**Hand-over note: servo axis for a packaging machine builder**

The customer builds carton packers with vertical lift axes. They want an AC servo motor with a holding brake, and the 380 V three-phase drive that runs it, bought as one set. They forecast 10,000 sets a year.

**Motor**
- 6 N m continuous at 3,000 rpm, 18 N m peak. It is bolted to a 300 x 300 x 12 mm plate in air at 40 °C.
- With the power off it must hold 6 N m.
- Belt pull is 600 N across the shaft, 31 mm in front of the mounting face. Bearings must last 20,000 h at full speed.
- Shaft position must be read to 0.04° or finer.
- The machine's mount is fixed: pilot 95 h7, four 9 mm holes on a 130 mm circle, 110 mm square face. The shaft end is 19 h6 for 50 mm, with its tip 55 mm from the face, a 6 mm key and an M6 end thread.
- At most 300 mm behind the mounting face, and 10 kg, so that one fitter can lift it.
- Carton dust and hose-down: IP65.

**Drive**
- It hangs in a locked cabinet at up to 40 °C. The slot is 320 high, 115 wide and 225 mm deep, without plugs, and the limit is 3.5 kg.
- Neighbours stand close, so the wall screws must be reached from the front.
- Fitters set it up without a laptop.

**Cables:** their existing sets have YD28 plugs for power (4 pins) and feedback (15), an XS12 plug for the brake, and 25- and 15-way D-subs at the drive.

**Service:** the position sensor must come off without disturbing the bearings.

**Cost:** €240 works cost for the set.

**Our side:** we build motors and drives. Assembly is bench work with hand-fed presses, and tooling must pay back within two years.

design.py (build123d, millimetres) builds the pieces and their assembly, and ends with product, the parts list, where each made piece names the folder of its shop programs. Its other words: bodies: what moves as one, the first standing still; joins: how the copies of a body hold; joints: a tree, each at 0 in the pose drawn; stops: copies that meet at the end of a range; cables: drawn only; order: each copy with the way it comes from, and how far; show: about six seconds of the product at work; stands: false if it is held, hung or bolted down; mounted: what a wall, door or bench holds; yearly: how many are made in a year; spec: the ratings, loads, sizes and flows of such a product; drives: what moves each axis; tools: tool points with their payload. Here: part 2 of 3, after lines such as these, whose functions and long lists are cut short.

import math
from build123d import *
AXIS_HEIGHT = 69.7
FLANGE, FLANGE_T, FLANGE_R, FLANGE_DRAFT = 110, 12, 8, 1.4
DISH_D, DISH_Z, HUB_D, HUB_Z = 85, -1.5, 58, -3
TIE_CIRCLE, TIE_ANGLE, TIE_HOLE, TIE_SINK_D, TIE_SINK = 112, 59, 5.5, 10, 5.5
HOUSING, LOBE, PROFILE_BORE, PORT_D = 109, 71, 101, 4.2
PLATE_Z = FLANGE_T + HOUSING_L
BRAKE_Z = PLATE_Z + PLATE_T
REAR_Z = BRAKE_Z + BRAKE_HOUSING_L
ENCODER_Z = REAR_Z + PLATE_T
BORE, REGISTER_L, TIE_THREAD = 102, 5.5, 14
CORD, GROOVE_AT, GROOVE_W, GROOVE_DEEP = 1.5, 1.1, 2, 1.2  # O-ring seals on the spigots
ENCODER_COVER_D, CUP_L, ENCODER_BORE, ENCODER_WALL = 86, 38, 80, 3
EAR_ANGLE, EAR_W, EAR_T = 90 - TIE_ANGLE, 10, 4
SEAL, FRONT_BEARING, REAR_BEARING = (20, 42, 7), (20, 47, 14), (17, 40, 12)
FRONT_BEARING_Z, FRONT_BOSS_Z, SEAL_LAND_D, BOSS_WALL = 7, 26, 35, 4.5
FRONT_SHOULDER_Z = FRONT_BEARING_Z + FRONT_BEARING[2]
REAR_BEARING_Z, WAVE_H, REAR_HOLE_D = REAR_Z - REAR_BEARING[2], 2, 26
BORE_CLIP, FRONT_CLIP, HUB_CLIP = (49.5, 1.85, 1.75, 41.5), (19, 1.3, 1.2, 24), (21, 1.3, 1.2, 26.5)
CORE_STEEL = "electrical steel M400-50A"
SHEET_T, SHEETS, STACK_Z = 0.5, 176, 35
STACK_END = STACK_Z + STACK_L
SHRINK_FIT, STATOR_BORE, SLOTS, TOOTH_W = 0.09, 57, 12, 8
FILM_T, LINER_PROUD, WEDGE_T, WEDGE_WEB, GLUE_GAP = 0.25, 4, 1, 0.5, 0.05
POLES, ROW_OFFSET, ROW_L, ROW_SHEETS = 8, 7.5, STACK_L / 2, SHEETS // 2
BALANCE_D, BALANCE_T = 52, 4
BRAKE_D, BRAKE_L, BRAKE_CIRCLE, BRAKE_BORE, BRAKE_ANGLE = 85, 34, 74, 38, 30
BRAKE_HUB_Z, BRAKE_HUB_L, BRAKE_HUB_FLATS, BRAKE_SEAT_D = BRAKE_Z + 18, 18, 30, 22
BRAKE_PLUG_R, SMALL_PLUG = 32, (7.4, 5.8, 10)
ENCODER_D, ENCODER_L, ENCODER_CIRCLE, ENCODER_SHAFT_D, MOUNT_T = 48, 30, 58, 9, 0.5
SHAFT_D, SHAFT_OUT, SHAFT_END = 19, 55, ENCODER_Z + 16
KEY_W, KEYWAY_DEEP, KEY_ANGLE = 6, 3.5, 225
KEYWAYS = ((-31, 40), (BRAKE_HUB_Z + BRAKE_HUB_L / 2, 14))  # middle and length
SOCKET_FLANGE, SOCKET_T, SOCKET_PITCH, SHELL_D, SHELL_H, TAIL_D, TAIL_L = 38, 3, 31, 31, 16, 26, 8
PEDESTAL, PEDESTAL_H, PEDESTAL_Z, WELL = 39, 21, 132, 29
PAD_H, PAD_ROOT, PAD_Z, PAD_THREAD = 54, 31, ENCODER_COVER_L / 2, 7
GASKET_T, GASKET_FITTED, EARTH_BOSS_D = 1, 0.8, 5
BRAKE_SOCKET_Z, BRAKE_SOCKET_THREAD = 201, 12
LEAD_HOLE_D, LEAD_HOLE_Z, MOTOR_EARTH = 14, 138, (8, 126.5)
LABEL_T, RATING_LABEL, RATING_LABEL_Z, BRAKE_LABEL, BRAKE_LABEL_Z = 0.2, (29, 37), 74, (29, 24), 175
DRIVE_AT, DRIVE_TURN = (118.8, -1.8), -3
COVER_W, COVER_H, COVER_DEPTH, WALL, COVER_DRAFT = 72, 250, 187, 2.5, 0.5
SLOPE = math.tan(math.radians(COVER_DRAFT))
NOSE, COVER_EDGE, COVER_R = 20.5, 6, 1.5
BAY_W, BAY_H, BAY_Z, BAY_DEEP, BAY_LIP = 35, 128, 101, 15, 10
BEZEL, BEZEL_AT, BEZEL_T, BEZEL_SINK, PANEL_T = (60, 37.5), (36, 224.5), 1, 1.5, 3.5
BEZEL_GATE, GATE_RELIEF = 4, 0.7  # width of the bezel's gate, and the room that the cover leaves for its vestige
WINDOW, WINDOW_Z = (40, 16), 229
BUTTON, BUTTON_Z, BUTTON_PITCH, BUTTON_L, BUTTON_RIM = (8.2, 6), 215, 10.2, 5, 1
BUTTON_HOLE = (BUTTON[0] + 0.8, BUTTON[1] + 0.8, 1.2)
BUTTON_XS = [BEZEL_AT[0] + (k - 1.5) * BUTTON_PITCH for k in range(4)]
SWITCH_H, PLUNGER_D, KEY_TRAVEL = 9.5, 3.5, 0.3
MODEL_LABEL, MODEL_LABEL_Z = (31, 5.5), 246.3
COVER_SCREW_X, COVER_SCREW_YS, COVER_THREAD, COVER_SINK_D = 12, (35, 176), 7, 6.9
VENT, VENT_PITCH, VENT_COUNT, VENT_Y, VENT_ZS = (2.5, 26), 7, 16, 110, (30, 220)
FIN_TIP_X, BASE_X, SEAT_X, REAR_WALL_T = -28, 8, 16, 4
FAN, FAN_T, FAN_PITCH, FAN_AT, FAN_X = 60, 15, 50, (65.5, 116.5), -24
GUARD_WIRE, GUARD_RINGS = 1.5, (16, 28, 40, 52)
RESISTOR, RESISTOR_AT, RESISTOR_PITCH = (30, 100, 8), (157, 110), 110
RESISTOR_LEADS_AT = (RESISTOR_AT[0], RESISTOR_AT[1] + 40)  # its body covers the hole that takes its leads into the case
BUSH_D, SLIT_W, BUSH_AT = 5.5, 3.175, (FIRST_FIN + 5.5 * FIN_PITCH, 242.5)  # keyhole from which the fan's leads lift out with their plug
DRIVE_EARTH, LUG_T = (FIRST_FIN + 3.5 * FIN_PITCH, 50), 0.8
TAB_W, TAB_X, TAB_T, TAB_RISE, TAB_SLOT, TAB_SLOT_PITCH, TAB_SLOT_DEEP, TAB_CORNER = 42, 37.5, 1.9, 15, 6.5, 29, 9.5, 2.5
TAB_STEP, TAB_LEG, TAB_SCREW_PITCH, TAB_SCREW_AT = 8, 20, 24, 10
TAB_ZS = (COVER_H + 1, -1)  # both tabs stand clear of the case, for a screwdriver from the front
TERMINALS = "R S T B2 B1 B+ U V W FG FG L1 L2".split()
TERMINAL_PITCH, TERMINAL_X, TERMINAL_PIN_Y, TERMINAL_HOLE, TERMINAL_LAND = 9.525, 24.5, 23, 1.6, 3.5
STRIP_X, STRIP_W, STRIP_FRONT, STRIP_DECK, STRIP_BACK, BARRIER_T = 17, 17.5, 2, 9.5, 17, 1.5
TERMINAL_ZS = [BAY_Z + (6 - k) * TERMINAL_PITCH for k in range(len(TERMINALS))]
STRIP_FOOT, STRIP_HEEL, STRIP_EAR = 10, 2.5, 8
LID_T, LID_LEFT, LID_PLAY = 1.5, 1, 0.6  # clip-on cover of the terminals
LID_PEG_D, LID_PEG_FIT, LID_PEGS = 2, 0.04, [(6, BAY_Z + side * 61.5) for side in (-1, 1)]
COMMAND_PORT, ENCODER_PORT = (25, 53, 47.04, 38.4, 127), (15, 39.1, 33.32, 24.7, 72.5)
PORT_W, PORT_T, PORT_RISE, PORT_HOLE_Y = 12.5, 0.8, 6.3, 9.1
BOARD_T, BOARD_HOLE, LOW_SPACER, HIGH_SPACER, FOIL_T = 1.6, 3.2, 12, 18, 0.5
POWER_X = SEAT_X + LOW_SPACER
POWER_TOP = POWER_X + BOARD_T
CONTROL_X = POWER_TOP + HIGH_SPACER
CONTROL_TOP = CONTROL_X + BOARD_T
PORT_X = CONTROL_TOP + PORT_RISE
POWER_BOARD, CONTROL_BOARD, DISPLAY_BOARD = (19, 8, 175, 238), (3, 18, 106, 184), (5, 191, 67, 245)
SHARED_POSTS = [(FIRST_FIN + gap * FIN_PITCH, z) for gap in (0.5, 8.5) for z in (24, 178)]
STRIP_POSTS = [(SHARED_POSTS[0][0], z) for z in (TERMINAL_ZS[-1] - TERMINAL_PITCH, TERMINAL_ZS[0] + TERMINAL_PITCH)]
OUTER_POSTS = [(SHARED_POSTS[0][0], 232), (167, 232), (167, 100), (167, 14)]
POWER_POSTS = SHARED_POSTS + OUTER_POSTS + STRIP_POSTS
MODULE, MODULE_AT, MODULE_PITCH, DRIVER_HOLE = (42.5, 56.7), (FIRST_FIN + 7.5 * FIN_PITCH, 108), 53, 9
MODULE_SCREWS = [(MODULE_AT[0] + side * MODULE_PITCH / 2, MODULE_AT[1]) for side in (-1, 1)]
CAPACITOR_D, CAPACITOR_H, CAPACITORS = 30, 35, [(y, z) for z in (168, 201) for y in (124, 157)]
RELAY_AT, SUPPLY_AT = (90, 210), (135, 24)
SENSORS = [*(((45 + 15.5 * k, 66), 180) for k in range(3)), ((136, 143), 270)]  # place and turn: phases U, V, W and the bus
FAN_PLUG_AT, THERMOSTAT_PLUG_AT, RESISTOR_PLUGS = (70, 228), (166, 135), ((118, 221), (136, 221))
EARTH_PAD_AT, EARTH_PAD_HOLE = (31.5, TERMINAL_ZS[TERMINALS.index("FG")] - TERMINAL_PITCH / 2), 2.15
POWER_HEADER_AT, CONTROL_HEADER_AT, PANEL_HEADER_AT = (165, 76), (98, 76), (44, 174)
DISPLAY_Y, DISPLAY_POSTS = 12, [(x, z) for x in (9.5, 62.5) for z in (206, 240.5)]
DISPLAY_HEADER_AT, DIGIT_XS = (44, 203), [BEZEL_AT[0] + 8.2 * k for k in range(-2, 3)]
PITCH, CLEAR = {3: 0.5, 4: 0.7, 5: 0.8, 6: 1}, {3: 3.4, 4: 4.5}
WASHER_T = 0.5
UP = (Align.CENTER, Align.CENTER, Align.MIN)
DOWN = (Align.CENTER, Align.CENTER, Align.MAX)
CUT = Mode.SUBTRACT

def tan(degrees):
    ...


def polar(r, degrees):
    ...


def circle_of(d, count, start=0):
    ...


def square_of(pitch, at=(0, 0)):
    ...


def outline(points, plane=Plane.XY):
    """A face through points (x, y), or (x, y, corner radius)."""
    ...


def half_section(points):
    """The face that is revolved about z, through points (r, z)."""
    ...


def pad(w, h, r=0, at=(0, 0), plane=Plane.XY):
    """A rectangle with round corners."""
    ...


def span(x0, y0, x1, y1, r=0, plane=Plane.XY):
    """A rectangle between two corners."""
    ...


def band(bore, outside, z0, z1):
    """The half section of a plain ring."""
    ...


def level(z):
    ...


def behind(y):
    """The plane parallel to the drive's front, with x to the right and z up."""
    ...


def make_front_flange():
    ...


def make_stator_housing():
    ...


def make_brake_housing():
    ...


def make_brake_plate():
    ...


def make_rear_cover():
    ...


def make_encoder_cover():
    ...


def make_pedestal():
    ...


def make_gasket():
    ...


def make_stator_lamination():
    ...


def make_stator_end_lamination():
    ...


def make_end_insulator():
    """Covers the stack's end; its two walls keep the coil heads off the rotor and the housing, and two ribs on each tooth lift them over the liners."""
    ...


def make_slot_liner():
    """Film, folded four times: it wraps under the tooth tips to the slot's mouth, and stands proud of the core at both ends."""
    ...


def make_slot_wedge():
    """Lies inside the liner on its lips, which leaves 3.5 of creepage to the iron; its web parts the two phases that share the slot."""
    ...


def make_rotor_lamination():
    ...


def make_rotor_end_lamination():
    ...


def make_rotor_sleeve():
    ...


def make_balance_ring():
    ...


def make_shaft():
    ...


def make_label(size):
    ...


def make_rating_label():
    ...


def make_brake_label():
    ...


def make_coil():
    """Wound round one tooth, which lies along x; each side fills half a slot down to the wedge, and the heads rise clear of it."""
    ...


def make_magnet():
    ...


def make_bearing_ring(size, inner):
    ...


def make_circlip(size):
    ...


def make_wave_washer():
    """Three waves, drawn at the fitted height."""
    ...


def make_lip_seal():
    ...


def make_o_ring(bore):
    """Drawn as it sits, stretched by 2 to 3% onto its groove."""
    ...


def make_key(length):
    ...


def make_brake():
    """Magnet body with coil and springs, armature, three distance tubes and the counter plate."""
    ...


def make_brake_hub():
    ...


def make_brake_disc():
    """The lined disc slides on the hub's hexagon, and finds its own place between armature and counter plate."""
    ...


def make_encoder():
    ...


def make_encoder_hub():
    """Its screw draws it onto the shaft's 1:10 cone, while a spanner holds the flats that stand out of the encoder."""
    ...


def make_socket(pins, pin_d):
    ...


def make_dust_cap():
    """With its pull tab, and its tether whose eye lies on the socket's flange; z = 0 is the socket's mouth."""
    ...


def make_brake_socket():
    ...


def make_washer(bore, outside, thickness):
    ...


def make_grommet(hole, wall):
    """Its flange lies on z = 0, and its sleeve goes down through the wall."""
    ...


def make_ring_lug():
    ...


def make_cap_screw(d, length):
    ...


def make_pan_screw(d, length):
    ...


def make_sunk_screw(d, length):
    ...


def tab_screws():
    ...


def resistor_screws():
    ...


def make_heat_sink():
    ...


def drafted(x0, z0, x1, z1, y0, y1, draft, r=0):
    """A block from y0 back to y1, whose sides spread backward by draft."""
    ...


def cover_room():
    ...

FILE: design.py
def bay_block():
    return drafted(1, BAY_Z - BAY_H / 2 - WALL, BAY_W + WALL, BAY_Z + BAY_H / 2 + WALL, 1, BAY_DEEP + WALL, -1)


def cover_opening():
    """Behind the nose, the heat sink is the left side of the case."""
    with BuildPart() as room:
        back = COVER_DEPTH + 1
        extrude(outline([(-60, NOSE), (COVER_EDGE, NOSE), (COVER_EDGE + (back - NOSE) * SLOPE, back), (-60, back)], level(-60)), COVER_H + 120)
    return room.part


def vent_places():
    return [(VENT_Y + (k - (VENT_COUNT - 1) / 2) * VENT_PITCH, z) for z in VENT_ZS for k in range(VENT_COUNT)]


def cover_moulding():
    low, high = BAY_Z - BAY_H / 2, BAY_Z + BAY_H / 2
    with BuildPart() as part:
        add(drafted(0, 0, COVER_W, COVER_H, 0, COVER_DEPTH, COVER_DRAFT))
        fillet(part.edges().filter_by_position(Axis.Y, -1, COVER_DEPTH - 1), COVER_R)
        add(cover_room(), mode=CUT)
        add(cover_opening(), mode=CUT)
        # Terminal bay, open to the left in front of a lip
        add(bay_block())
        add(drafted(WALL - 0.5, low, BAY_W, high, -1, BAY_DEEP, -1), mode=CUT)
        add(drafted(-5, low, BAY_W, high, -1, BAY_LIP, -1), mode=CUT)
        add(drafted(STRIP_X - 0.7, low, BAY_W, high, -1, BAY_DEEP + WALL + 1, -1), mode=CUT)
        with BuildSketch(behind(BAY_DEEP + WALL)), Locations(*LID_PEGS):  # holes for the terminal cover's pegs
            Circle(LID_PEG_D / 2)
        extrude(amount=WALL, mode=CUT)
        # Sunk panel for the display and the keys
        extrude(pad(BEZEL[0] + 4, BEZEL[1] + 4, 3, BEZEL_AT, behind(PANEL_T)), PANEL_T - 1)
        extrude(pad(BEZEL[0] + 0.4, BEZEL[1] + 0.4, 2.2, BEZEL_AT, behind(BEZEL_SINK)), BEZEL_SINK, mode=CUT)
        chamfer(part.edges(Select.LAST).group_by(Axis.Y)[0], BEZEL_SINK - BEZEL_T)
        relief = pad(2 * GATE_RELIEF, BEZEL_GATE + 2, 0, (BEZEL_AT[0] - BEZEL[0] / 2, BEZEL_AT[1]), behind(BEZEL_SINK + GATE_RELIEF))
        extrude(relief, BEZEL_SINK + GATE_RELIEF, mode=CUT)
        with BuildSketch(behind(PANEL_T)):
            with Locations((BEZEL_AT[0], WINDOW_Z)):
                Rectangle(WINDOW[0] - 1, WINDOW[1] - 3)
            with Locations(*[(x, BUTTON_Z) for x in BUTTON_XS]):
                RectangleRounded(*BUTTON_HOLE)
            for port in (COMMAND_PORT, ENCODER_PORT):
                with Locations((PORT_X, port[4])):
                    RectangleRounded(PORT_W + 1.5, port[1] + 1.2, 0.5)
        extrude(amount=PANEL_T, mode=CUT)
        with Locations(behind(DISPLAY_Y)), Locations(*DISPLAY_POSTS):  # bosses for the display board
            Cone(2.9, 3.1, DISPLAY_Y - 2, align=UP)
            Cone(1.15, 1.07, DISPLAY_Y - PANEL_T, align=UP, mode=CUT)
        with BuildSketch(Plane.YZ.offset(COVER_W - WALL - 1)), Locations(*vent_places()):
            SlotOverall(VENT[1], VENT[0], rotation=90)
        extrude(amount=3 * WALL, mode=CUT)
    return part.part


def make_cover():
    with BuildPart() as part:
        add(cover_moulding())
        for y in COVER_SCREW_YS:
            with Locations(Location((COVER_SCREW_X, y, -y * SLOPE), (180, 0, 0))):
                CounterSinkHole(CLEAR[3] / 2, COVER_SINK_D / 2, counter_sink_angle=90)  # for ISO 10642 M3 underneath
    return part.part


def make_bezel():
    with BuildPart() as part:
        with BuildSketch():
            RectangleRounded(*BEZEL, 2)
            with Locations((0, WINDOW_Z - BEZEL_AT[1])):
                RectangleRounded(WINDOW[0] + 0.4, WINDOW[1] + 0.4, 0.7, mode=CUT)
            with Locations(*[(x - BEZEL_AT[0], BUTTON_Z - BEZEL_AT[1]) for x in BUTTON_XS]):
                RectangleRounded(*BUTTON_HOLE, mode=CUT)
        extrude(amount=BEZEL_T)
    return part.part


def make_window():
    with BuildPart() as part:
        extrude(pad(*WINDOW, 0.5), BEZEL_T)
    return part.part


def make_button():
    """A cap on the switch's plunger; its flange lies just clear behind the panel, and keeps it captive."""
    with BuildPart() as part:
        extrude(pad(BUTTON[0] + 1, BUTTON[1] + 3, 1), BUTTON_RIM)
        extrude(pad(*BUTTON, 1, plane=level(BUTTON_RIM)), BUTTON_L - BUTTON_RIM, taper=1)
        fillet(part.edges().group_by(Axis.Z)[-1], 0.4)
        Cylinder(PLUNGER_D / 2 - 0.04, BUTTON_L + SWITCH_H - DISPLAY_Y, align=UP, mode=CUT)
    return part.part


def make_model_label():
    return make_label(MODEL_LABEL)


def make_terminal_cover():
    """Lies on the barriers' fronts at z = 0. Two feet reach the bay's floor, so that a push on the left edge can't tip it, and their pegs grip in its holes."""
    left, half = LID_LEFT - STRIP_X, BAY_H / 2 - LID_PLAY
    with BuildPart() as part:
        extrude(span(left, -half, STRIP_W, half, 1), LID_T)
        with Locations(*[(x - STRIP_X, z - BAY_Z) for x, z in LID_PEGS]):
            Cone(1.5, 1.75, BAY_DEEP - STRIP_FRONT - 0.1, align=DOWN)
            Cylinder((LID_PEG_D + LID_PEG_FIT) / 2, BAY_DEEP + WALL - STRIP_FRONT, align=DOWN)
    return part.part


def make_mounting_tab():
    """Stepped back, so that screw heads clear the cabinet's wall; the origin is on the heat sink, at the step's middle."""
    t, top = TAB_T, TAB_RISE
    with BuildPart() as part:
        extrude(outline([(0, -TAB_LEG), (t, -TAB_LEG), (t, -t / 2, t), (TAB_STEP + t, -t / 2, 2 * t), (TAB_STEP + t, top), (TAB_STEP, top),
                         (TAB_STEP, t / 2, t), (0, t / 2, 2 * t)], Plane.YZ), TAB_W / 2, both=True)
        ends = part.edges().filter_by(Axis.Y).group_by(Axis.Z)
        chamfer(ends[0] + ends[-1], TAB_CORNER)
        with BuildSketch(behind(0)):
            with Locations((0, top)), GridLocations(TAB_SLOT_PITCH, 0, 2, 1):
                SlotOverall(2 * TAB_SLOT_DEEP, TAB_SLOT, rotation=90)
            with Locations((0, -TAB_SCREW_AT)), GridLocations(TAB_SCREW_PITCH, 0, 2, 1):
                Circle(CLEAR[4] / 2)
        extrude(amount=-TAB_STEP - t, mode=CUT)
    return part.part


def make_insulating_sheet():
    """Between the heat sink and the power board's leads."""
    with BuildPart() as part:
        with BuildSketch():
            add(span(SHARED_POSTS[0][0] + 5, POWER_BOARD[1], OUTER_POSTS[1][0] - 5, POWER_BOARD[3], 2))
            with Locations(MODULE_AT):
                RectangleRounded(MODULE_PITCH + 13, MODULE[1] + 2, 2, mode=CUT)
            with Locations(*SHARED_POSTS[2:]):
                Circle(5, mode=CUT)
            with Locations(DRIVE_EARTH, RESISTOR_LEADS_AT):
                RectangleRounded(18, 26, 2, mode=CUT)
        extrude(amount=FOIL_T)
    return part.part


def make_board(corners, *holes):
    with BuildPart() as part:
        extrude(span(*corners, 1), BOARD_T)
        for d, places in holes:
            with Locations(*places):
                Hole(d / 2)
    return part.part


def make_power_board():
    x, y = MODULE_AT
    return make_board(
        POWER_BOARD, (BOARD_HOLE, POWER_POSTS), (TERMINAL_HOLE, [(TERMINAL_PIN_Y, z) for z in TERMINAL_ZS]),
        (DRIVER_HOLE, MODULE_SCREWS), (6, [(x, y - 11.2)]), (2.3, [(x + a * MODULE[0] / 2, y + b * 25.5) for a in (-1, 1) for b in (-1, 1)]),
        (2, [(x, y + b * 5) for x, y in CAPACITORS for b in (-1, 1)]),
        (1.5, [Location(at, turn) * Pos(a * 4.9, -0.1 - 3.1 * k) for at, turn in SENSORS for a in (-1, 1) for k in range(3)]),
        (EARTH_PAD_HOLE, [EARTH_PAD_AT]))


def make_control_board():
    locks = [(CONTROL_BOARD[0] + PORT_HOLE_Y, port[4] + side * port[2] / 2) for port in (COMMAND_PORT, ENCODER_PORT) for side in (-1, 1)]
    return make_board(CONTROL_BOARD, (BOARD_HOLE, SHARED_POSTS + locks))


def make_display_board():
    return make_board(DISPLAY_BOARD, (BOARD_HOLE, DISPLAY_POSTS))


# ---------------------------------------------------------------- Drive: bought pieces
def make_fan_frame():
    with BuildPart() as part:
        extrude(pad(FAN, FAN, 4), FAN_T)
        Hole(FAN / 2 - 1.2)
        with Locations(*square_of(FAN_PITCH)):
            Hole(CLEAR[3] / 2)
        for turn in (45, -45):  # struts
            Box(FAN, 3, 2, rotation=(0, 0, turn), align=UP)
        Cylinder(13, 2, align=UP)
        Cylinder(10, FAN_T - 3.1, align=UP)
    return part.part


def make_fan_impeller():
    with BuildPart() as part:
        revolve(half_section([(10.1, 3), (13, 3), (13, FAN_T - 1, 1.5), (0, FAN_T - 1), (0, FAN_T - 3), (10.1, FAN_T - 3)]), Axis.Z)
        root = outline([(-4, 3.5), (-2.8, 3.5), (4, 12.3), (2.8, 12.3)], Plane.YZ.offset(11))
        tip = outline([(-8.5, 4), (-6.8, 4), (8.5, 13), (6.8, 13)], Plane.YZ.offset(26.5))
        for k in range(7):
            loft([section.rotate(Axis.Z, 360 * k / 7) for section in (root, tip)], ruled=True)
    return part.part


def make_fan_guard():
    wire, eye = GUARD_WIRE / 2, FAN_PITCH / math.sqrt(2)
    leg = ((eye - 2.3, wire), (eye - 5, wire), (eye - 7.5, 2.2), (4, 2.2))
    with BuildPart() as vee:  # it rises from one eye, runs in over the rings, and out again to the next
        with BuildLine() as path:
            FilletPolyline(*[(*polar(r, -45), z) for r, z in leg], *[(*polar(r, 45), z) for r, z in leg[::-1]], radius=2)
        with BuildSketch(Plane(path.line @ 0, z_dir=path.line % 0)):
            Circle(wire - 0.05)
        sweep(path=path.line)
        with Locations(polar(eye, -45), polar(eye, 45)):
            Cylinder(CLEAR[3] / 2 + GUARD_WIRE, GUARD_WIRE, align=UP)
            Hole(CLEAR[3] / 2)
    with BuildPart() as part:
        with PolarLocations(0, 2):
            add(vee.part)
        with Locations((0, 0, 1.3)):
            for d in GUARD_RINGS:
                Torus(d / 2, wire - 0.1)
    return part.part


def make_braking_resistor():
    with BuildPart() as part:
        extrude(pad(RESISTOR[0], RESISTOR_PITCH + 10, 2), 2)
        Box(*RESISTOR, align=UP)
        with GridLocations(0, RESISTOR_PITCH, 1, 2):
            Hole(CLEAR[4] / 2)
    return part.part


def make_spacer(length):
    with BuildPart() as part:
        with BuildSketch():
            RegularPolygon(2.75, 6, major_radius=False)
        extrude(amount=length)
        Cylinder(1.5, 6, align=DOWN)
        with Locations((0, 0, length)):
            Cylinder(1.5, 7, align=DOWN, mode=CUT)
    return part.part


def make_power_module():
    """EasyPIM 2B: its base lies on the heat sink and its top on the board's underside."""
    with BuildPart() as part:
        extrude(pad(*MODULE, 3), LOW_SPACER)
        extrude(pad(MODULE_PITCH + 10, 14, 4), 1.5)
        with GridLocations(MODULE_PITCH, 0, 2, 1):
            Hole(CLEAR[4] / 2)
    return part.part


def make_bus_capacitor():
    r = CAPACITOR_D / 2
    with BuildPart() as part:
        revolve(half_section([(0, 0), (r, 0, 1), (r, 3), (r - 0.8, 4), (r, 5), (r, CAPACITOR_H, 1.5), (r - 3, CAPACITOR_H),
                              (r - 3, CAPACITOR_H - 0.3), (0, CAPACITOR_H - 0.3)]), Axis.Z)
    return part.part


def make_case(w, h, height):
    """A potted or boxed part of a board."""
    with BuildPart() as part:
        extrude(pad(w, h, 0.5), height)
        chamfer(part.edges().group_by(Axis.Z)[-1], 0.3)
    return part.part


def make_connector(w, h, height):
    """A shrouded header with its keyed plug in it."""
    with BuildPart() as part:
        Box(w, h, 0.7 * height, align=UP)
        Box(w - 2, h - 2, height, align=UP)
        extrude(pad(3, 2, at=(0, h / 2 - 1)), 0.9 * height)
    return part.part


def make_key_switch():
    with BuildPart() as part:
        Box(6, 6, 3.6, align=UP)
        revolve(band(0, PLUNGER_D + 0.1, 1, 4), Axis.Z, mode=CUT)
        revolve(band(0, PLUNGER_D + 1.3, 1, 3), Axis.Z, mode=CUT)
    return part.part


def make_key_plunger():
    with BuildPart() as part:
        revolve(band(0, PLUNGER_D, 1 + KEY_TRAVEL, SWITCH_H), Axis.Z)
        revolve(band(0, PLUNGER_D + 1.2, 1 + KEY_TRAVEL, 3), Axis.Z)
        chamfer(part.edges().group_by(Axis.Z)[-1], 0.3)
    return part.part


def make_barrier_strip():
    """z points out of the drive from the strip's back. Its foot lies on the power board, its heel meets the board's edge, and two screws hold its ears."""
    count, deck, board = len(TERMINALS), STRIP_BACK - STRIP_DECK, POWER_TOP - STRIP_X
    length = count * TERMINAL_PITCH + BARRIER_T
    with BuildPart() as part:
        extrude(span(0, -length / 2, STRIP_W, length / 2), deck)
        extrude(span(TERMINAL_X - STRIP_X + 4, -length / 2, STRIP_W, length / 2), deck + 2)
        extrude(span(board - STRIP_HEEL, -length / 2, board, length / 2), STRIP_BACK - POWER_BOARD[0])
        with BuildSketch(Plane.YZ.offset(board)):
            add(span(-length / 2, -STRIP_FOOT, length / 2, 0))
            with Locations(*[(z - BAY_Z, STRIP_BACK - y) for y, z in STRIP_POSTS]):
                Circle(STRIP_EAR / 2)
            add(span(STRIP_POSTS[0][1] - BAY_Z, -STRIP_FOOT, STRIP_POSTS[1][1] - BAY_Z, -2))
            with Locations(*[(z - BAY_Z, STRIP_BACK - y) for y, z in STRIP_POSTS]):
                Circle(CLEAR[3] / 2, mode=CUT)
        extrude(amount=STRIP_W - board)
        with BuildSketch():
            add(span(STRIP_W - 2, -length / 2, STRIP_W, length / 2))
            with Locations((STRIP_W / 2, 0)), GridLocations(0, TERMINAL_PITCH, 1, count + 1):
                Rectangle(STRIP_W, BARRIER_T)
        extrude(amount=STRIP_BACK - STRIP_FRONT)
        with Locations((TERMINAL_X - STRIP_X, 0, deck)), GridLocations(0, TERMINAL_PITCH, 1, count):
            add(make_terminal(), mode=CUT)
    return part.part


def make_terminal():
    """Contact, clamp washer and screw of one way, with the leg that goes through the power board."""
    leg, tip = POWER_TOP + 2 - TERMINAL_X, STRIP_DECK - TERMINAL_PIN_Y
    with BuildPart() as part:
        extrude(span(-5, -3.5, leg + 0.9, 3.5), 0.8)
        extrude(span(-6.5, -2.5, -5, 2.5), 2)  # upturned lip
        extrude(pad(7.4, 7.4, 0.8, plane=level(0.8)), 0.8)
        with Locations(Location((0, 0, 1.6), (0, 0, 30))):
            add(make_pan_screw(3.5, 7))
        with BuildLine(Plane.XZ) as path:
            FilletPolyline((leg, 0), (leg, tip), (POWER_X - 2 - TERMINAL_X, tip), radius=1.5)
        with BuildSketch(), Locations((leg, 0)):
            Circle(TERMINAL_HOLE / 2 - 0.05)
        sweep(path=path.line)
        with BuildSketch(Plane.YZ.offset(POWER_TOP - TERMINAL_X)), Locations((0, tip)):  # shoulder that sits on the land
            Circle(TERMINAL_LAND / 2)
        extrude(amount=0.4)
    return part.part


def d_shape(length, width, z):
    lean = width * tan(10)
    return outline([(-width / 2, lean - length / 2, 2), (width / 2, -length / 2, 2), (width / 2, length / 2, 2), (-width / 2, length / 2 - lean, 2)], level(z))


def make_port_shell(port):
    _, flange, screws, shell, _ = port
    with BuildPart() as part:
        extrude(pad(PORT_W, flange, 1), PORT_T)
        extrude(d_shape(shell + 0.7, 7.9, PORT_T), 6)
        extrude(d_shape(shell - 0.35, 6.85, 0), 8, mode=CUT)
        with BuildSketch(level(PORT_T)), GridLocations(0, screws, 1, 2):  # jack screws, 4-40 UNC
            RegularPolygon(2.4, 6, major_radius=False)
            Circle(1.4, mode=CUT)
        extrude(amount=5.8)
    return part.part


def make_port_insert(port):
    pins, flange, _, shell, _ = port
    with BuildPart() as part:
        extrude(span(-PORT_RISE, -flange / 2, PORT_W / 2, flange / 2), -12.5)
        extrude(d_shape(shell - 0.3, 6.9, 0), PORT_T + 6.1)
        with BuildSketch(level(PORT_T + 6.1)):
            for x, count in ((1.42, pins // 2 + 1), (-1.42, pins // 2)):
                with Locations((x, 0)), GridLocations(0, 2.77, 1, count):
                    Circle(0.65)
        extrude(amount=-5, mode=CUT)
    return part.part


# ---------------------------------------------------------------- Places
MOTOR = Plane((0, 0, AXIS_HEIGHT), x_dir=(-1, 0, 0), z_dir=(0, 1, 0)).location
DRIVE = Location((*DRIVE_AT, TAB_RISE - TAB_ZS[1]), (0, 0, DRIVE_TURN))
OVER = Rot(180, 0, 0)
TOP = HOUSING / 2
POWER_SOCKET_H = TOP + PEDESTAL_H + 2 * GASKET_FITTED
ENCODER_SOCKET_H, ENCODER_SOCKET_Z = PAD_H + GASKET_FITTED, ENCODER_Z + PAD_Z
POWER_PINS, ENCODER_TURN = circle_of(12, 4), 120
MOTOR_LUG = Location((-MOTOR_EARTH[0], MOTOR_EARTH[1], AXIS_HEIGHT + TOP), (0, 0, -20))


def on_axis(z, turn=0, at=(0, 0)):
    return MOTOR * Rot(0, 0, turn) * Pos(*at, z)


def on_top(height, z, at=(0, 0)):
    """Upright, so high above the motor's axis."""
    return Pos(at[0], z + at[1], AXIS_HEIGHT + height)


def on_side(x, at=(0, 0)):
    """In the drive, facing right."""
    return DRIVE * Plane.YZ.offset(x).location * Pos(*at)


def on_front(y, at=(0, 0)):
    """In the drive, facing forward."""
    return DRIVE * behind(y).location * Pos(*at)


if __name__ == "__main__":
    stator_lamination, rotor_lamination, magnet, coil = make_stator_lamination(), make_rotor_lamination(), make_magnet(), make_coil()
    liner, wedge, insulator, sleeve = make_slot_liner(), make_slot_wedge(), make_end_insulator(), make_rotor_sleeve()
    balance_ring, housing_ring, gasket, cap, lug = make_balance_ring(), make_o_ring(BORE), make_gasket(), make_dust_cap(), make_ring_lug()
    tab, button, terminal, capacitor = make_mounting_tab(), make_button(), make_terminal(), make_bus_capacitor()
    bush, lock_washer = make_grommet(BUSH_D, SEAT_X - BASE_X), make_washer(4.3, 9, WASHER_T)
    grommet, washer, rotor_end = make_grommet(LEAD_HOLE_D, 4.5), make_washer(3.2, 7, WASHER_T), make_rotor_end_lamination()
    ties, socket_screws = circle_of(TIE_CIRCLE, 4, TIE_ANGLE), square_of(SOCKET_PITCH)
    ring_at, squeeze, slot = GROOVE_AT + GROOVE_W / 2, (GASKET_T - GASKET_FITTED) / 2, 360 / SLOTS
    assembly = Compound(children=[
        on_axis(0) * make_front_flange(),  # Front flange-1
        on_axis(FLANGE_T) * make_stator_housing(),  # Stator housing-1
        on_axis(PLATE_Z) * make_brake_plate(),  # Brake plate-1
        on_axis(BRAKE_Z) * make_brake_housing(),  # Brake housing-1
        on_axis(REAR_Z) * make_rear_cover(),  # Rear cover-1
        on_axis(ENCODER_Z) * make_encoder_cover(),  # Encoder cover-1
        *[on_axis(TIE_SINK, at=at) * OVER * make_cap_screw(5, 16) for at in ties],  # Flange screw
        *[on_axis(ENCODER_Z, at=at) * make_cap_screw(5, 85) for at in ties],  # Tie screw
        *[on_axis(ENCODER_Z + EAR_T, at=at) * make_cap_screw(4, 10) for at in circle_of(TIE_CIRCLE, 4, EAR_ANGLE)],  # Encoder cover screw
        *[on_axis(z) * housing_ring for z in (FLANGE_T + ring_at, PLATE_Z - ring_at, BRAKE_Z + ring_at, REAR_Z - ring_at)],  # Housing O-ring
        on_axis(ENCODER_Z + ring_at) * make_o_ring(ENCODER_BORE),  # Cover O-ring-1
        *[on_axis(STACK_Z + k * SHEET_T) * stator_lamination for k in range(SHEETS - 1)],  # Stator lamination
        on_axis(STACK_END - SHEET_T) * make_stator_end_lamination(),  # Stator end lamination-1
        on_axis(STACK_Z) * OVER * insulator,  # End insulator-1
        on_axis(STACK_END) * insulator,  # End insulator-2
        *[on_axis(STACK_Z - LINER_PROUD, (k + 0.5) * slot) * liner for k in range(SLOTS)],  # Slot liner
        *[on_axis(STACK_Z + ROW_L, k * slot) * coil for k in range(SLOTS)],  # Stator coil
        *[on_axis(STACK_Z - LINER_PROUD, (k + 0.5) * slot) * wedge for k in range(SLOTS)],  # Slot wedge
        on_axis(0, KEY_ANGLE) * make_shaft(),  # Shaft-1
        *[on_axis(STACK_Z + row * ROW_L + k * SHEET_T, row * ROW_OFFSET) * rotor_lamination for row in (0, 1) for k in range(ROW_SHEETS - 1)],  # Rotor lamination
        *[on_axis(STACK_Z + (row + 1) * ROW_L - SHEET_T, row * ROW_OFFSET) * rotor_end for row in (0, 1)],  # Rotor end lamination
        *[on_axis(STACK_Z + row * ROW_L + 0.1, row * ROW_OFFSET + 360 * k / POLES) * magnet for row in (0, 1) for k in range(POLES)],  # Rotor magnet
        *[on_axis(STACK_Z + row * ROW_L + 0.5) * sleeve for row in (0, 1)],  # Rotor sleeve
        *[on_axis(z) * balance_ring for z in (STACK_Z - BALANCE_T, STACK_END)],  # Balance ring
        on_axis(KEYWAYS[0][0], KEY_ANGLE, (SHAFT_D / 2 - KEYWAY_DEEP, 0)) * make_key(KEYWAYS[0][1]),  # Shaft key-1
        on_axis(KEYWAYS[1][0], KEY_ANGLE, (BRAKE_SEAT_D / 2 - KEYWAY_DEEP, 0)) * make_key(KEYWAYS[1][1]),  # Brake key-1
        on_axis(HUB_Z) * make_lip_seal(),  # Lip seal-1
        on_axis(FRONT_BEARING_Z) * make_bearing_ring(FRONT_BEARING, False),  # Front bearing outer-1
        on_axis(FRONT_BEARING_Z) * make_bearing_ring(FRONT_BEARING, True),  # Front bearing inner-1
        on_axis(FRONT_SHOULDER_Z) * make_circlip(BORE_CLIP),  # Bore circlip-1
        on_axis(FRONT_BEARING_Z - FRONT_CLIP[2]) * make_circlip(FRONT_CLIP),  # Shaft circlip-1
        on_axis(REAR_BEARING_Z) * make_bearing_ring(REAR_BEARING, False),  # Rear bearing outer-1
        on_axis(REAR_BEARING_Z) * make_bearing_ring(REAR_BEARING, True),  # Rear bearing inner-1
        on_axis(REAR_Z) * make_wave_washer(),  # Wave washer-1
        on_axis(BRAKE_Z) * make_brake(),  # Brake-1
        on_axis(BRAKE_Z, KEY_ANGLE) * make_brake_disc(),  # Brake disc-1
        on_axis(BRAKE_HUB_Z, KEY_ANGLE) * make_brake_hub(),  # Brake hub-1
        on_axis(BRAKE_Z + BRAKE_L, at=(0, BRAKE_PLUG_R)) * make_connector(*SMALL_PLUG),  # Brake plug-1
        on_axis(BRAKE_HUB_Z + BRAKE_HUB_L) * make_circlip(HUB_CLIP),  # Hub circlip-1
        *[on_axis(BRAKE_Z + BRAKE_L, at=at) * make_cap_screw(4, 40) for at in circle_of(BRAKE_CIRCLE, 3, BRAKE_ANGLE)],  # Brake screw
        on_axis(ENCODER_Z, ENCODER_TURN) * make_encoder(),  # Encoder-1
        on_axis(ENCODER_Z) * make_encoder_hub(),  # Encoder hub-1
        on_axis(SHAFT_END + 4) * make_cap_screw(4, 12),  # Hub screw-1
        *[on_axis(ENCODER_Z + MOUNT_T, at=at) * make_cap_screw(3, 5) for at in circle_of(ENCODER_CIRCLE, 3, BRAKE_ANGLE)],  # Encoder screw
        on_top(TOP + GASKET_FITTED, PEDESTAL_Z) * make_pedestal(),  # Pedestal-1
        on_top(TOP - squeeze, PEDESTAL_Z) * gasket,  # Gasket-1
        on_top(POWER_SOCKET_H - GASKET_FITTED - squeeze, PEDESTAL_Z) * gasket,  # Gasket-2
        on_top(PAD_H - squeeze, ENCODER_SOCKET_Z) * gasket,  # Gasket-3
        on_top(POWER_SOCKET_H, PEDESTAL_Z) * make_socket(POWER_PINS, 3),  # Power socket-1
        on_top(ENCODER_SOCKET_H, ENCODER_SOCKET_Z) * make_socket(circle_of(18, 10) + circle_of(8, 5), 1.5),  # Encoder socket-1
        on_top(TOP - squeeze, BRAKE_SOCKET_Z) * make_washer(BRAKE_SOCKET_THREAD, 17, GASKET_T),  # Socket seal-1
        on_top(TOP + GASKET_FITTED, BRAKE_SOCKET_Z) * make_brake_socket(),  # Brake socket-1
        on_top(POWER_SOCKET_H + SOCKET_T + SHELL_H, PEDESTAL_Z) * cap,  # Dust cap-1
        on_top(ENCODER_SOCKET_H + SOCKET_T + SHELL_H, ENCODER_SOCKET_Z) * cap,  # Dust cap-2
        *[on_top(POWER_SOCKET_H + SOCKET_T, PEDESTAL_Z, at) * washer for at in socket_screws],  # Sealing washer
        *[on_top(ENCODER_SOCKET_H + SOCKET_T, ENCODER_SOCKET_Z, at) * washer for at in socket_screws],  # Sealing washer
        *[on_top(POWER_SOCKET_H + SOCKET_T + WASHER_T, PEDESTAL_Z, at) * make_pan_screw(3, 30) for at in socket_screws],  # Pedestal screw
        *[on_top(ENCODER_SOCKET_H + SOCKET_T + WASHER_T, ENCODER_SOCKET_Z, at) * make_pan_screw(3, 10) for at in socket_screws],  # Socket screw
        MOTOR_LUG * lug,  # Earth lug-1
        MOTOR_LUG * Pos(0, 0, LUG_T) * lock_washer,  # Lock washer-1
        MOTOR_LUG * Pos(0, 0, LUG_T + WASHER_T) * make_pan_screw(4, 6),  # Earth screw-1
        on_top(TOP, LEAD_HOLE_Z) * grommet,  # Lead grommet-1
        on_top(TOP, RATING_LABEL_Z) * make_rating_label(),  # Rating label-1
        on_top(TOP, BRAKE_LABEL_Z) * make_brake_label(),  # Brake label-1
        DRIVE * make_heat_sink(),  # Heat sink-1
        DRIVE * make_cover(),  # Cover-1
        *[DRIVE * Pos(COVER_SCREW_X, y, COVER_H + y * SLOPE) * washer for y in COVER_SCREW_YS],  # Top washer

        *[DRIVE * Pos(COVER_SCREW_X, y, COVER_H + y * SLOPE + WASHER_T) * make_pan_screw(3, 8) for y in COVER_SCREW_YS],  # Top screw
        *[DRIVE * Pos(COVER_SCREW_X, y, 0.1 - y * SLOPE) * OVER * make_sunk_screw(3, 8) for y in COVER_SCREW_YS],  # Bottom screw
        DRIVE * Pos(TAB_X, COVER_DEPTH, TAB_ZS[0]) * tab,  # Mounting tab-1
        DRIVE * Pos(TAB_X, COVER_DEPTH, TAB_ZS[1]) * Rot(0, 180, 0) * tab,  # Mounting tab-2
        *[on_front(COVER_DEPTH + TAB_T, at) * OVER * make_pan_screw(4, 6) for at in tab_screws()],  # Tab screw
        on_side(FAN_X + FAN_T, FAN_AT) * OVER * make_fan_frame(),  # Fan-1
        on_side(FAN_X + FAN_T, FAN_AT) * OVER * make_fan_impeller(),  # Fan impeller-1
        on_side(FAN_X, FAN_AT) * OVER * make_fan_guard(),  # Fan guard-1
        *[on_side(FAN_X - GUARD_WIRE, at) * OVER * washer for at in square_of(FAN_PITCH, FAN_AT)],  # Fan washer
        *[on_side(FAN_X - GUARD_WIRE - WASHER_T, at) * OVER * make_pan_screw(3, 35) for at in square_of(FAN_PITCH, FAN_AT)],  # Fan screw
        on_side(BASE_X, RESISTOR_AT) * OVER * make_braking_resistor(),  # Braking resistor-1
        *[on_side(BASE_X - 2, at) * OVER * make_pan_screw(4, 8) for at in resistor_screws()],  # Resistor screw
        on_side(SEAT_X, BUSH_AT) * bush,  # Lead bush-1
        on_side(SEAT_X, RESISTOR_LEADS_AT) * grommet,  # Lead grommet-2
        on_side(SEAT_X) * make_insulating_sheet(),  # Insulating sheet-1
        on_side(SEAT_X, DRIVE_EARTH) * Rot(0, 0, 90) * lug,  # Earth lug-2
        on_side(SEAT_X + LUG_T, DRIVE_EARTH) * lock_washer,  # Lock washer-2
        on_side(SEAT_X + LUG_T + WASHER_T, DRIVE_EARTH) * make_pan_screw(4, 6),  # Earth screw-2
        *[on_side(SEAT_X, at) * make_spacer(LOW_SPACER) for at in POWER_POSTS],  # Low spacer
        *[on_side(POWER_TOP, at) * make_spacer(HIGH_SPACER) for at in SHARED_POSTS],  # High spacer
        *[on_side(POWER_TOP, at) * make_pan_screw(3, 6) for at in OUTER_POSTS],  # Board screw
        *[on_side(CONTROL_TOP, at) * make_pan_screw(3, 6) for at in SHARED_POSTS],  # Board screw
        *[on_side(STRIP_X + STRIP_W, at) * make_pan_screw(3, 12) for at in STRIP_POSTS],  # Strip screw
        on_side(POWER_X) * make_power_board(),  # Power board-1
        on_side(SEAT_X, MODULE_AT) * make_power_module(),  # Power module-1
        *[on_side(SEAT_X + 1.5, at) * make_pan_screw(4, 8) for at in MODULE_SCREWS],  # Module screw
        *[on_side(POWER_TOP, at) * capacitor for at in CAPACITORS],  # Bus capacitor
        on_side(POWER_TOP, RELAY_AT) * make_case(12.7, 29, 15.7),  # Inrush relay-1
        on_side(POWER_TOP, SUPPLY_AT) * make_case(52.5, 27.4, 23),  # Flyback supply-1
        *[on_side(POWER_TOP, at) * Rot(0, 0, turn) * make_case(12.7, 24.3, 12) for at, turn in SENSORS],  # Current sensor
        on_side(POWER_TOP, FAN_PLUG_AT) * make_connector(*SMALL_PLUG),  # Fan plug-1
        on_side(POWER_TOP, THERMOSTAT_PLUG_AT) * make_connector(*SMALL_PLUG),  # Thermostat plug-1
        *[on_side(POWER_TOP, at) * make_case(9, 5, 20) for at in RESISTOR_PLUGS],  # Resistor plug
        on_side(POWER_TOP, POWER_HEADER_AT) * Rot(0, 0, 90) * make_connector(33, 8.9, 12),  # Ribbon plug-1
        on_side(CONTROL_TOP, CONTROL_HEADER_AT) * Rot(0, 0, 90) * make_connector(33, 8.9, 12),  # Ribbon plug-2
        on_front(STRIP_BACK, (STRIP_X, BAY_Z)) * make_barrier_strip(),  # Barrier strip-1
        *[on_front(STRIP_DECK, (TERMINAL_X, z)) * terminal for z in TERMINAL_ZS],  # Terminal
        on_front(STRIP_FRONT, (STRIP_X, BAY_Z)) * make_terminal_cover(),  # Terminal cover-1
        on_side(CONTROL_X) * make_control_board(),  # Control board-1
        on_front(CONTROL_BOARD[0], (PORT_X, COMMAND_PORT[4])) * make_port_insert(COMMAND_PORT),  # Command port-1
        on_front(CONTROL_BOARD[0], (PORT_X, COMMAND_PORT[4])) * make_port_shell(COMMAND_PORT),  # Command port shell-1
        on_front(CONTROL_BOARD[0], (PORT_X, ENCODER_PORT[4])) * make_port_insert(ENCODER_PORT),  # Feedback port-1
        on_front(CONTROL_BOARD[0], (PORT_X, ENCODER_PORT[4])) * make_port_shell(ENCODER_PORT),  # Feedback port shell-1
        on_side(CONTROL_TOP, PANEL_HEADER_AT) * make_connector(20.3, 8.9, 12),  # Panel plug-1
        on_front(DISPLAY_Y + BOARD_T, DISPLAY_HEADER_AT) * OVER * make_connector(20.3, 8.9, 12),  # Panel plug-2
        on_front(DISPLAY_Y + BOARD_T) * make_display_board(),  # Display board-1
        *[on_front(DISPLAY_Y, (x, WINDOW_Z)) * make_case(7.6, 12.7, 5.1) for x in DIGIT_XS],  # LED digit
        *[on_front(DISPLAY_Y, (x, BUTTON_Z)) * make_key_switch() for x in BUTTON_XS],  # Key switch
        *[on_front(DISPLAY_Y, (x, BUTTON_Z)) * make_key_plunger() for x in BUTTON_XS],  # Key plunger
        *[on_front(DISPLAY_Y + BOARD_T, at) * OVER * make_pan_screw(2.9, 8) for at in DISPLAY_POSTS],  # Display screw
        *[on_front(BUTTON_L, (x, BUTTON_Z)) * button for x in BUTTON_XS[::3]],  # Blue button
        *[on_front(BUTTON_L, (x, BUTTON_Z)) * button for x in BUTTON_XS[1:3]],  # Grey button
        on_front(BEZEL_SINK, BEZEL_AT) * make_bezel(),  # Bezel-1
        on_front(BEZEL_SINK, (BEZEL_AT[0], WINDOW_Z)) * make_window(),  # Window-1
        on_front(0, (BEZEL_AT[0], MODEL_LABEL_Z)) * make_model_label(),  # Model label-1
    ])


# ---------------------------------------------------------------- Product
def copies(name, count, first=1):
    return [f"{name}-{k}" for k in range(first, first + count)]


def made(name, material, finish, **more):
    return {name: {"folder": name.lower().replace(" ", "_"), "material": material, "finish": finish, **more}}


def bought(name, what, finish=None, grams=None, **more):
    return {name: {"bought": what, **({"finish": finish} if finish else {}), **({"grams": grams} if grams else {}), **more}}


def thread(male, d, pitch, z0, z1):
    return {"male": male, "d": d, "pitch": pitch, "from": [0, 0, z0], "to": [0, 0, z1]}


def put(what, way=None, travel=30, **more):
    return {"put": [what] if isinstance(what, str) else what, **({"from": way, "travel": travel} if way else {}), **more}


def stacked(sheets):
    """As the die builds a stack: the pierced sheet first, and each further one pressed onto the last."""
    return [put(sheets[-1]), *[put(sheet, FORE, 2) for sheet in sheets[-2::-1]]]


def point(place):
    return [round(v, 2) for v in place.position]


def in_drive(x, y, z):
    return point(DRIVE * Pos(x, y, z))


def cable(d, colour, points):
    return {"d": d, "finish": colour, "through": [["frame", p] for p in points]}


def coil_link(tooth, teeth, r):
    """The sleeved wire that runs on behind the coil heads, from one tooth's coil so many teeth further."""
    arc = [point(on_axis(COIL_HEAD + 4, 360 * (tooth + k / 2) / SLOTS, (r, 0))) for k in range(1, 2 * teeth)]
    ends = [point(on_axis(COIL_HEAD - (44 - r) * tan(180 / SLOTS), 360 * k / SLOTS, (r, 0))) for k in (tooth, tooth + teeth)]
    return cable(1.6, "white silicone", [ends[0], *arc, ends[1]])


def socket_lead(pin, colour, *onward):
    """From a pin of the power socket round its pedestal, which is the slack for lifting the socket, and on."""
    turn = [point(on_top(TOP + 12 - k, PEDESTAL_Z, polar(9, 90 * pin - 45 * (k + 1)))) for k in range(7)]
    return cable(1.8, colour, [point(on_top(POWER_SOCKET_H - TAIL_L, PEDESTAL_Z, POWER_PINS[pin])), *turn, *onward])


def phase_lead(pin, tooth, colour):
    """Down through the housing's grommet to the first coil of its phase."""
    at = polar(3, 30 + 120 * pin)
    return socket_lead(pin, colour, point(on_top(TOP + 3, LEAD_HOLE_Z, at)), point(on_top(TOP - 7, LEAD_HOLE_Z, at)),
                       *(point(on_axis(COIL_HEAD + rise, 360 * tooth / SLOTS, (r, 0))) for rise, r in ((3, 44), (-1, 40))))


def brake_leads(side, colour):
    """The brake's lead to its plug, and the socket's tail, which turns freely as the socket is screwed in and is then plugged on from the rear."""
    r, back, plug = BRAKE_D / 2, BRAKE_Z + BRAKE_L, BRAKE_Z + BRAKE_L + SMALL_PLUG[2]
    runs = (((r, BRAKE_Z + 10), (r + 3, BRAKE_Z + 16), (r + 3, back - 2), (r - 1, back + 3), (BRAKE_PLUG_R + SMALL_PLUG[1] / 2, back + 3)),
            ((BRAKE_PLUG_R, plug), (BRAKE_PLUG_R + 1, plug + 6), (BRAKE_PLUG_R + 5, plug + 9), (r - 1, plug + 6), (r + 2, BRAKE_SOCKET_Z + 1),
             (TOP + GASKET_FITTED - 6, BRAKE_SOCKET_Z)))
    return [cable(1.2, colour, [point(on_top(height, z, (side * 1.25, 0))) for height, z in run]) for run in runs]


def encoder_lead():
    """Goes the long way round the encoder, so that the cover comes off far enough to unplug it."""
    radii = (27, 31, 32, 32, 32, 32, 32, 33, ENCODER_SOCKET_H - TAIL_L)
    return cable(4, "grey plastic", [point(on_axis(ENCODER_SOCKET_Z, 90 + ENCODER_TURN + 30 * k, (r, 0))) for k, r in enumerate(radii)])


def drive_cable(d, colour, *places):
    return cable(d, colour, [in_drive(*p) for p in places])


def earth_lead():
    """From the heat sink to the FG terminals, in a loop that lets the power board lie beside its place."""
    (y, z), (pad_y, pad_z), x = DRIVE_EARTH, EARTH_PAD_AT, SEAT_X + 3
    return drive_cable(2.6, "green plastic", (x - 1, y, z + 11), (x, y - 1, z + 30), (x, y - 2, z + 56), (x, (y + pad_y) / 2, z + 66),
                       (x, pad_y, z + 56), (x + 1, pad_y, pad_z + 9), (POWER_X, pad_y, pad_z))


def panel_ribbon():
    """With a loop that lets the cover slide forward until its plug can be reached from the open side."""
    (y, z), (plug_x, plug_z), top = PANEL_HEADER_AT, DISPLAY_HEADER_AT, CONTROL_TOP + 12
    return drive_cable(1, "grey plastic", (top, y, z), (top + 4, y, z + 9), (top + 3, y + 8, z + 42), (top + 1, y + 40, z + 50), (top - 5, y + 48, z + 56),
                       (top - 10, y + 38, z + 60), (top - 11, y + 2, z + 48), (plug_x, y - 10, plug_z + 1), (plug_x, DISPLAY_Y + BOARD_T + 12, plug_z))


def fan_lead(side, colour):
    """Up the floor of a fin channel, through its keyhole and over the power board's top edge."""
    (y, z), (plug_y, plug_z), start, a = BUSH_AT, FAN_PLUG_AT, FAN_AT[1] + FAN / 2 - 1.5, side * 0.8
    return drive_cable(1.2, colour, (FAN_X + FAN_T, y + a, start), (BASE_X - 9, y + a, start + 3), (BASE_X - 2, y + a, start + 20),
                       (BASE_X - 3, y + a, z - 25), (BASE_X - 5, y + a, z - 4), (BASE_X, y + a, z), (SEAT_X + 2, y + a, z),
                       (POWER_TOP + 11, plug_y + a, z - 1), (POWER_TOP + 15, plug_y + a, plug_z + 5), (POWER_TOP + 10, plug_y + a, plug_z))


def resistor_lead(diameter, offset, plug, height):
    """From the resistor's underside through its grommet, along under the power board and round its rear edge to a plug of that height."""
    y, z = (at + by for at, by in zip(RESISTOR_LEADS_AT, offset))
    under, edge, top, lane = SEAT_X + 6, POWER_BOARD[2] + 4, POWER_TOP + height, plug[1] - offset[0]
    return drive_cable(diameter, "white silicone", (BASE_X, y, z), (under - 2, y, z), (under, y + 5, z + 0.2 * (lane - z)), (under, edge - 7, lane),
                       (POWER_X, edge, lane), (top, edge, lane), (top + 7, edge - 6, lane), (top + 7, plug[0] + 4, lane), (top, *plug))


def resistor_link():
    """Joins the resistor's B2 to the chopper's B1, round the end of the barrier between them. It is fitted once the cover is on."""
    high, low = (TERMINAL_ZS[TERMINALS.index(way)] for way in ("B2", "B1"))
    start, over = STRIP_DECK - 2.6, STRIP_DECK - 3.2
    return drive_cable(1.8, "black plastic", (TERMINAL_X - 3.5, start, high), (STRIP_X + 1.5, over, high), (STRIP_X - 1.4, over, high - 1.6),
                       (STRIP_X - 2.4, over, (high + low) / 2), (STRIP_X - 1.4, over, low + 1.6), (STRIP_X + 1.5, over, low), (TERMINAL_X - 3.5, start, low))


COIL_HEAD = STACK_END + LINER_PROUD + 7.4
FORE, AFT, ABOVE, BELOW = [0, -1, 0], [0, 1, 0], [0, 0, 1], [0, 0, -1]
RIGHT, BACK, LEFT, FRONT = ([*polar(1, DRIVE_TURN + turn), 0] for turn in (0, 90, 180, 270))
KEY_SIDE = [-polar(1, KEY_ANGLE)[0], 0, polar(1, KEY_ANGLE)[1]]
STATOR_SHEETS = [*copies("Stator lamination", SHEETS - 1), "Stator end lamination-1"]
ROTOR_STACKS = [[*copies("Rotor lamination", ROW_SHEETS - 1, 1 + row * (ROW_SHEETS - 1)), f"Rotor end lamination-{row + 1}"] for row in (0, 1)]
MAGNETS, COILS, LINERS, WEDGES = copies("Rotor magnet", 2 * POLES), *(copies(n, SLOTS) for n in ("Stator coil", "Slot liner", "Slot wedge"))
KEYS = {"mode key": "Blue button-1", "up key": "Grey button-1", "down key": "Grey button-2", "set key": "Blue button-2"}
POWER_PARTS = [*copies("Bus capacitor", 4), *copies("Current sensor", len(SENSORS)), *copies("Resistor plug", 2),
               "Inrush relay-1", "Flyback supply-1", "Fan plug-1", "Thermostat plug-1", "Ribbon plug-1"]
DISPLAY_PARTS = copies("LED digit", 5) + copies("Key switch", 4)
BRAKE_UNIT = "spring-applied holding brake 8 N m, 24 V 16 W, 85 x 34"
ENCODER_UNIT = "optical encoder 48 mm with 9 mm 1:10 taper bore, 2500 lines with 8-pole U V W, 5 V"
FAN_UNIT = "axial fan 60 x 60 x 15 with brushless motor, 24 V 2 W"
STRIP_UNIT = "barrier terminal strip, 13 ways at 9.525, right-angle pins, screw ears, 600 V 25 A"
SWITCH_UNIT = "tactile switch 6 x 6 x 9.5 with its snap dome"
COMMAND_UNIT, FEEDBACK_UNIT = (f"D-sub socket {size}, right-angle, with jack screws" for size in ("DB-25", "DA-15"))

product = {
    "name": "AC servo motor with drive",
    "yearly": 10000,
    "pieces": {
        **made("Front flange", "aluminium A356", "aluminium", inside="black paint"),
        **made("Stator housing", "aluminium 6063-T6", "black paint"),
        **made("Brake housing", "aluminium 6063-T6", "black paint"),
        **made("Brake plate", "aluminium A380", "black paint"),
        **made("Rear cover", "aluminium A380", "black paint"),
        **made("Encoder cover", "aluminium A380", "black paint"),
        **made("Pedestal", "aluminium A380", "black paint"),
        **made("Gasket", "rubber NBR", "black rubber"),
        # Non-oriented silicon steel to EN 10106, bought with its C-5 insulating coat on both faces
        **made("Stator lamination", CORE_STEEL, "steel"),
        **made("Stator end lamination", CORE_STEEL, "steel"),
        **made("Rotor lamination", CORE_STEEL, "steel"),
        **made("Rotor end lamination", CORE_STEEL, "steel"),
        **made("End insulator", "PBT-GF30 V0", "#e6dcc0 plastic"),
        **made("Slot liner", "PET", "white plastic", flexible=True),
        **made("Slot wedge", "PET", "white plastic"),
        **made("Shaft", "steel C45", "steel"),
        **made("Rotor sleeve", "stainless steel 304", "stainless steel"),
        **made("Balance ring", "aluminium 6061-T6", "aluminium"),
        **made("Rating label", "PET", "#d5dce6 plastic"),
        **made("Brake label", "PET", "#d5dce6 plastic"),
        **made("Model label", "PET", "#c4c4cc plastic"),
        **made("Heat sink", "aluminium 6063-T6", "aluminium"),
        **made("Cover", "ABS V0", "#555c6b plastic"),
        **made("Bezel", "ABS V0", "#14161f plastic"),
        **made("Window", "PC", "#5a1620 clear plastic"),
        **made("Terminal cover", "PC V0", "#d5dce6 clear plastic"),
        **made("Blue button", "ABS", "#2a72b8 plastic", folder="button"),
        **made("Grey button", "ABS", "#9496a2 plastic", folder="button"),
        **made("Mounting tab", "structural steel S355", "zinc steel"),
        **made("Insulating sheet", "PC V0", "black plastic"),
        **made("Power board", "FR4", "green plastic"),
        **made("Control board", "FR4", "green plastic"),
        **made("Display board", "FR4", "green plastic"),
        **bought("Stator coil", "enamelled copper wire 0.85, class F, 51 turns wound on the tooth", "copper", 60, material="copper"),
        **bought("Rotor magnet", "NdFeB N38SH magnet tile, crowned, 18 x 44 x 3.5", "nickel", 16),
        **bought("Front bearing outer", "BEARING 6204"), **bought("Front bearing inner", "BEARING 6204"),
        **bought("Rear bearing outer", "BEARING 6203"), **bought("Rear bearing inner", "BEARING 6203"),
        **bought("Bore circlip", "circlip DIN 472 47 x 1.75", "blackened steel", 7, material="spring steel", flexible=True),
        **bought("Shaft circlip", "circlip DIN 471 20 x 1.2", "blackened steel", 1.3, material="spring steel", flexible=True),
        **bought("Hub circlip", "circlip DIN 471 22 x 1.2", "blackened steel", 1.5, material="spring steel", flexible=True),
        **bought("Wave washer", "wave spring washer 33.4 x 39.4 x 0.5, free height 3.5", "blackened steel", 1.4, material="spring steel", flexible=True),
        **bought("Lip seal", "radial shaft seal DIN 3760 20 x 42 x 7", "black rubber", 9, material="rubber NBR"),
        **bought("Housing O-ring", "NBR O-ring 97 x 1.5, 70 Shore", "black rubber", material="rubber NBR"),
        **bought("Cover O-ring", "NBR O-ring 76 x 1.5, 70 Shore", "black rubber", material="rubber NBR"),
        **bought("Shaft key", "parallel key DIN 6885 A 6 x 6 x 40", "steel", 11, material="steel C45"),
        **bought("Brake key", "parallel key DIN 6885 A 6 x 6 x 14", "steel", 3.6, material="steel C45"),
        **bought("Brake", BRAKE_UNIT, "zinc steel", 1000), **bought("Brake disc", BRAKE_UNIT, "blackened steel", 40),
        **bought("Brake hub", BRAKE_UNIT, "blackened steel", 55),
        **bought("Brake plug", "JST XH wire-to-wire plug, 2 ways, on a bonded mount", "white plastic", 0.6),
        **bought("Encoder", ENCODER_UNIT, "black plastic", 85), **bought("Encoder hub", ENCODER_UNIT, "brass", 15),
        **bought("Power socket", "circular flange socket YD28, 4 pins, 500 V 25 A, conductive black-plated shell", "black paint", 45),
        **bought("Encoder socket", "circular flange socket YD28, 15 pins", "black paint", 45),
        **bought("Brake socket", "circular socket XS12, 3 pins, M12 x 1", "nickel", 9, threads=[thread(True, BRAKE_SOCKET_THREAD, 1, 0, -6)]),
        **bought("Dust cap", "tethered dust cap for a YD28 socket", "#2a2d36 rubber", 6, material="rubber"),
        **bought("Lock washer", "DIN137 M4"), **bought("Top washer", "ISO7089 M3", "zinc steel"), **bought("Fan washer", "ISO7089 M3", "zinc steel"),
        **bought("Sealing washer", "tinned soft copper sealing washer 3.2 x 7 x 0.5", "tin", material="copper"),
        **bought("Socket seal", "flat sealing ring 12 x 17 x 1", "black rubber", 0.15, material="rubber NBR"),
        **bought("Lead grommet", "sleeve grommet 14 x 4.5", "black rubber", 0.5, material="silicone"),
        **bought("Earth lug", "ring terminal M4, 1.5 mm2", "tin", 1, material="copper"),
        **bought("Flange screw", "ISO4762 M5x16", "zinc steel"), **bought("Tie screw", "ISO4762 M5x85"),
        **bought("Encoder cover screw", "ISO4762 M4x10"), **bought("Brake screw", "ISO4762 M4x40"),
        **bought("Hub screw", "ISO4762 M4x12"), **bought("Encoder screw", "ISO4762 M3x5"),
        **bought("Pedestal screw", "ISO7045 M3x30", "zinc steel"), **bought("Socket screw", "ISO7045 M3x10", "zinc steel"),
        **bought("Earth screw", "ISO7045 M4x6"), **bought("Tab screw", "ISO7045 M4x6"),
        **bought("Top screw", "ISO7045 M3x8", "zinc steel"), **bought("Bottom screw", "ISO10642 M3x8"),
        **bought("Fan screw", "ISO7045 M3x35", "zinc steel"), **bought("Resistor screw", "ISO7045 M4x8"), **bought("Strip screw", "ISO7045 M3x12"),
        **bought("Module screw", "ISO7045 M4x8"), **bought("Board screw", "ISO7045 M3x6"), **bought("Display screw", "TAPPING 2.9x8"),
        **bought("Low spacer", "hexagon spacer M3 x 12, male-female", "brass", 2.5,
                 threads=[thread(True, 3, 0.5, 0, -6), thread(False, 3, 0.5, LOW_SPACER, LOW_SPACER - 7)]),
        **bought("High spacer", "hexagon spacer M3 x 18, male-female", "brass", 3.8,
                 threads=[thread(True, 3, 0.5, 0, -6), thread(False, 3, 0.5, HIGH_SPACER, HIGH_SPACER - 7)]),
        **bought("Fan", FAN_UNIT, "black plastic", 33), **bought("Fan impeller", FAN_UNIT, "black plastic", 12),
        **bought("Fan guard", "wire finger guard, 60 mm", "chrome", 8, material="steel"),
        **bought("Braking resistor", "aluminium-clad resistor 100 ohm 80 W with thermostat, sleeved 1 kV leads through its base", "aluminium", 75),
        **bought("Lead bush", "split sleeve grommet 5.5 x 8", "black rubber", 0.3, material="rubber"),
        **bought("Power module", "IGBT module FP25R12W2T4, 1200 V 25 A, with rectifier, chopper and thermistor", "white plastic", 39),
        **bought("Bus capacitor", "snap-in electrolytic capacitor 330 uF 400 V, 30 x 35", "#1c2440 plastic", 36),
        **bought("Inrush relay", "relay G2RL-1A-E, coil 24 V, 16 A", "black plastic", 12),
        **bought("Flyback supply", "potted flyback converter, 85 to 528 V AC in, 24 V 10 W out", "black plastic", 60),
        **bought("Current sensor", "Hall current sensor HO 15-NP, 15 A", "#2a56a8 plastic", 10),
        **bought("Fan plug", "JST XH header and plug, 2 ways", "white plastic", 0.6),
        **bought("Thermostat plug", "JST XH header and plug, 2 ways", "white plastic", 0.6),
        **bought("Resistor plug", "single 6.3 blade with its insulated, latching receptacle, 16 A", "white plastic", 2),
        **bought("Ribbon plug", "IDC box header and plug, 20 ways", "black plastic", 5),
        **bought("Panel plug", "IDC box header and plug, 10 ways", "black plastic", 3),
        **bought("Barrier strip", STRIP_UNIT, "black plastic", 28), **bought("Terminal", STRIP_UNIT, "nickel", 2),
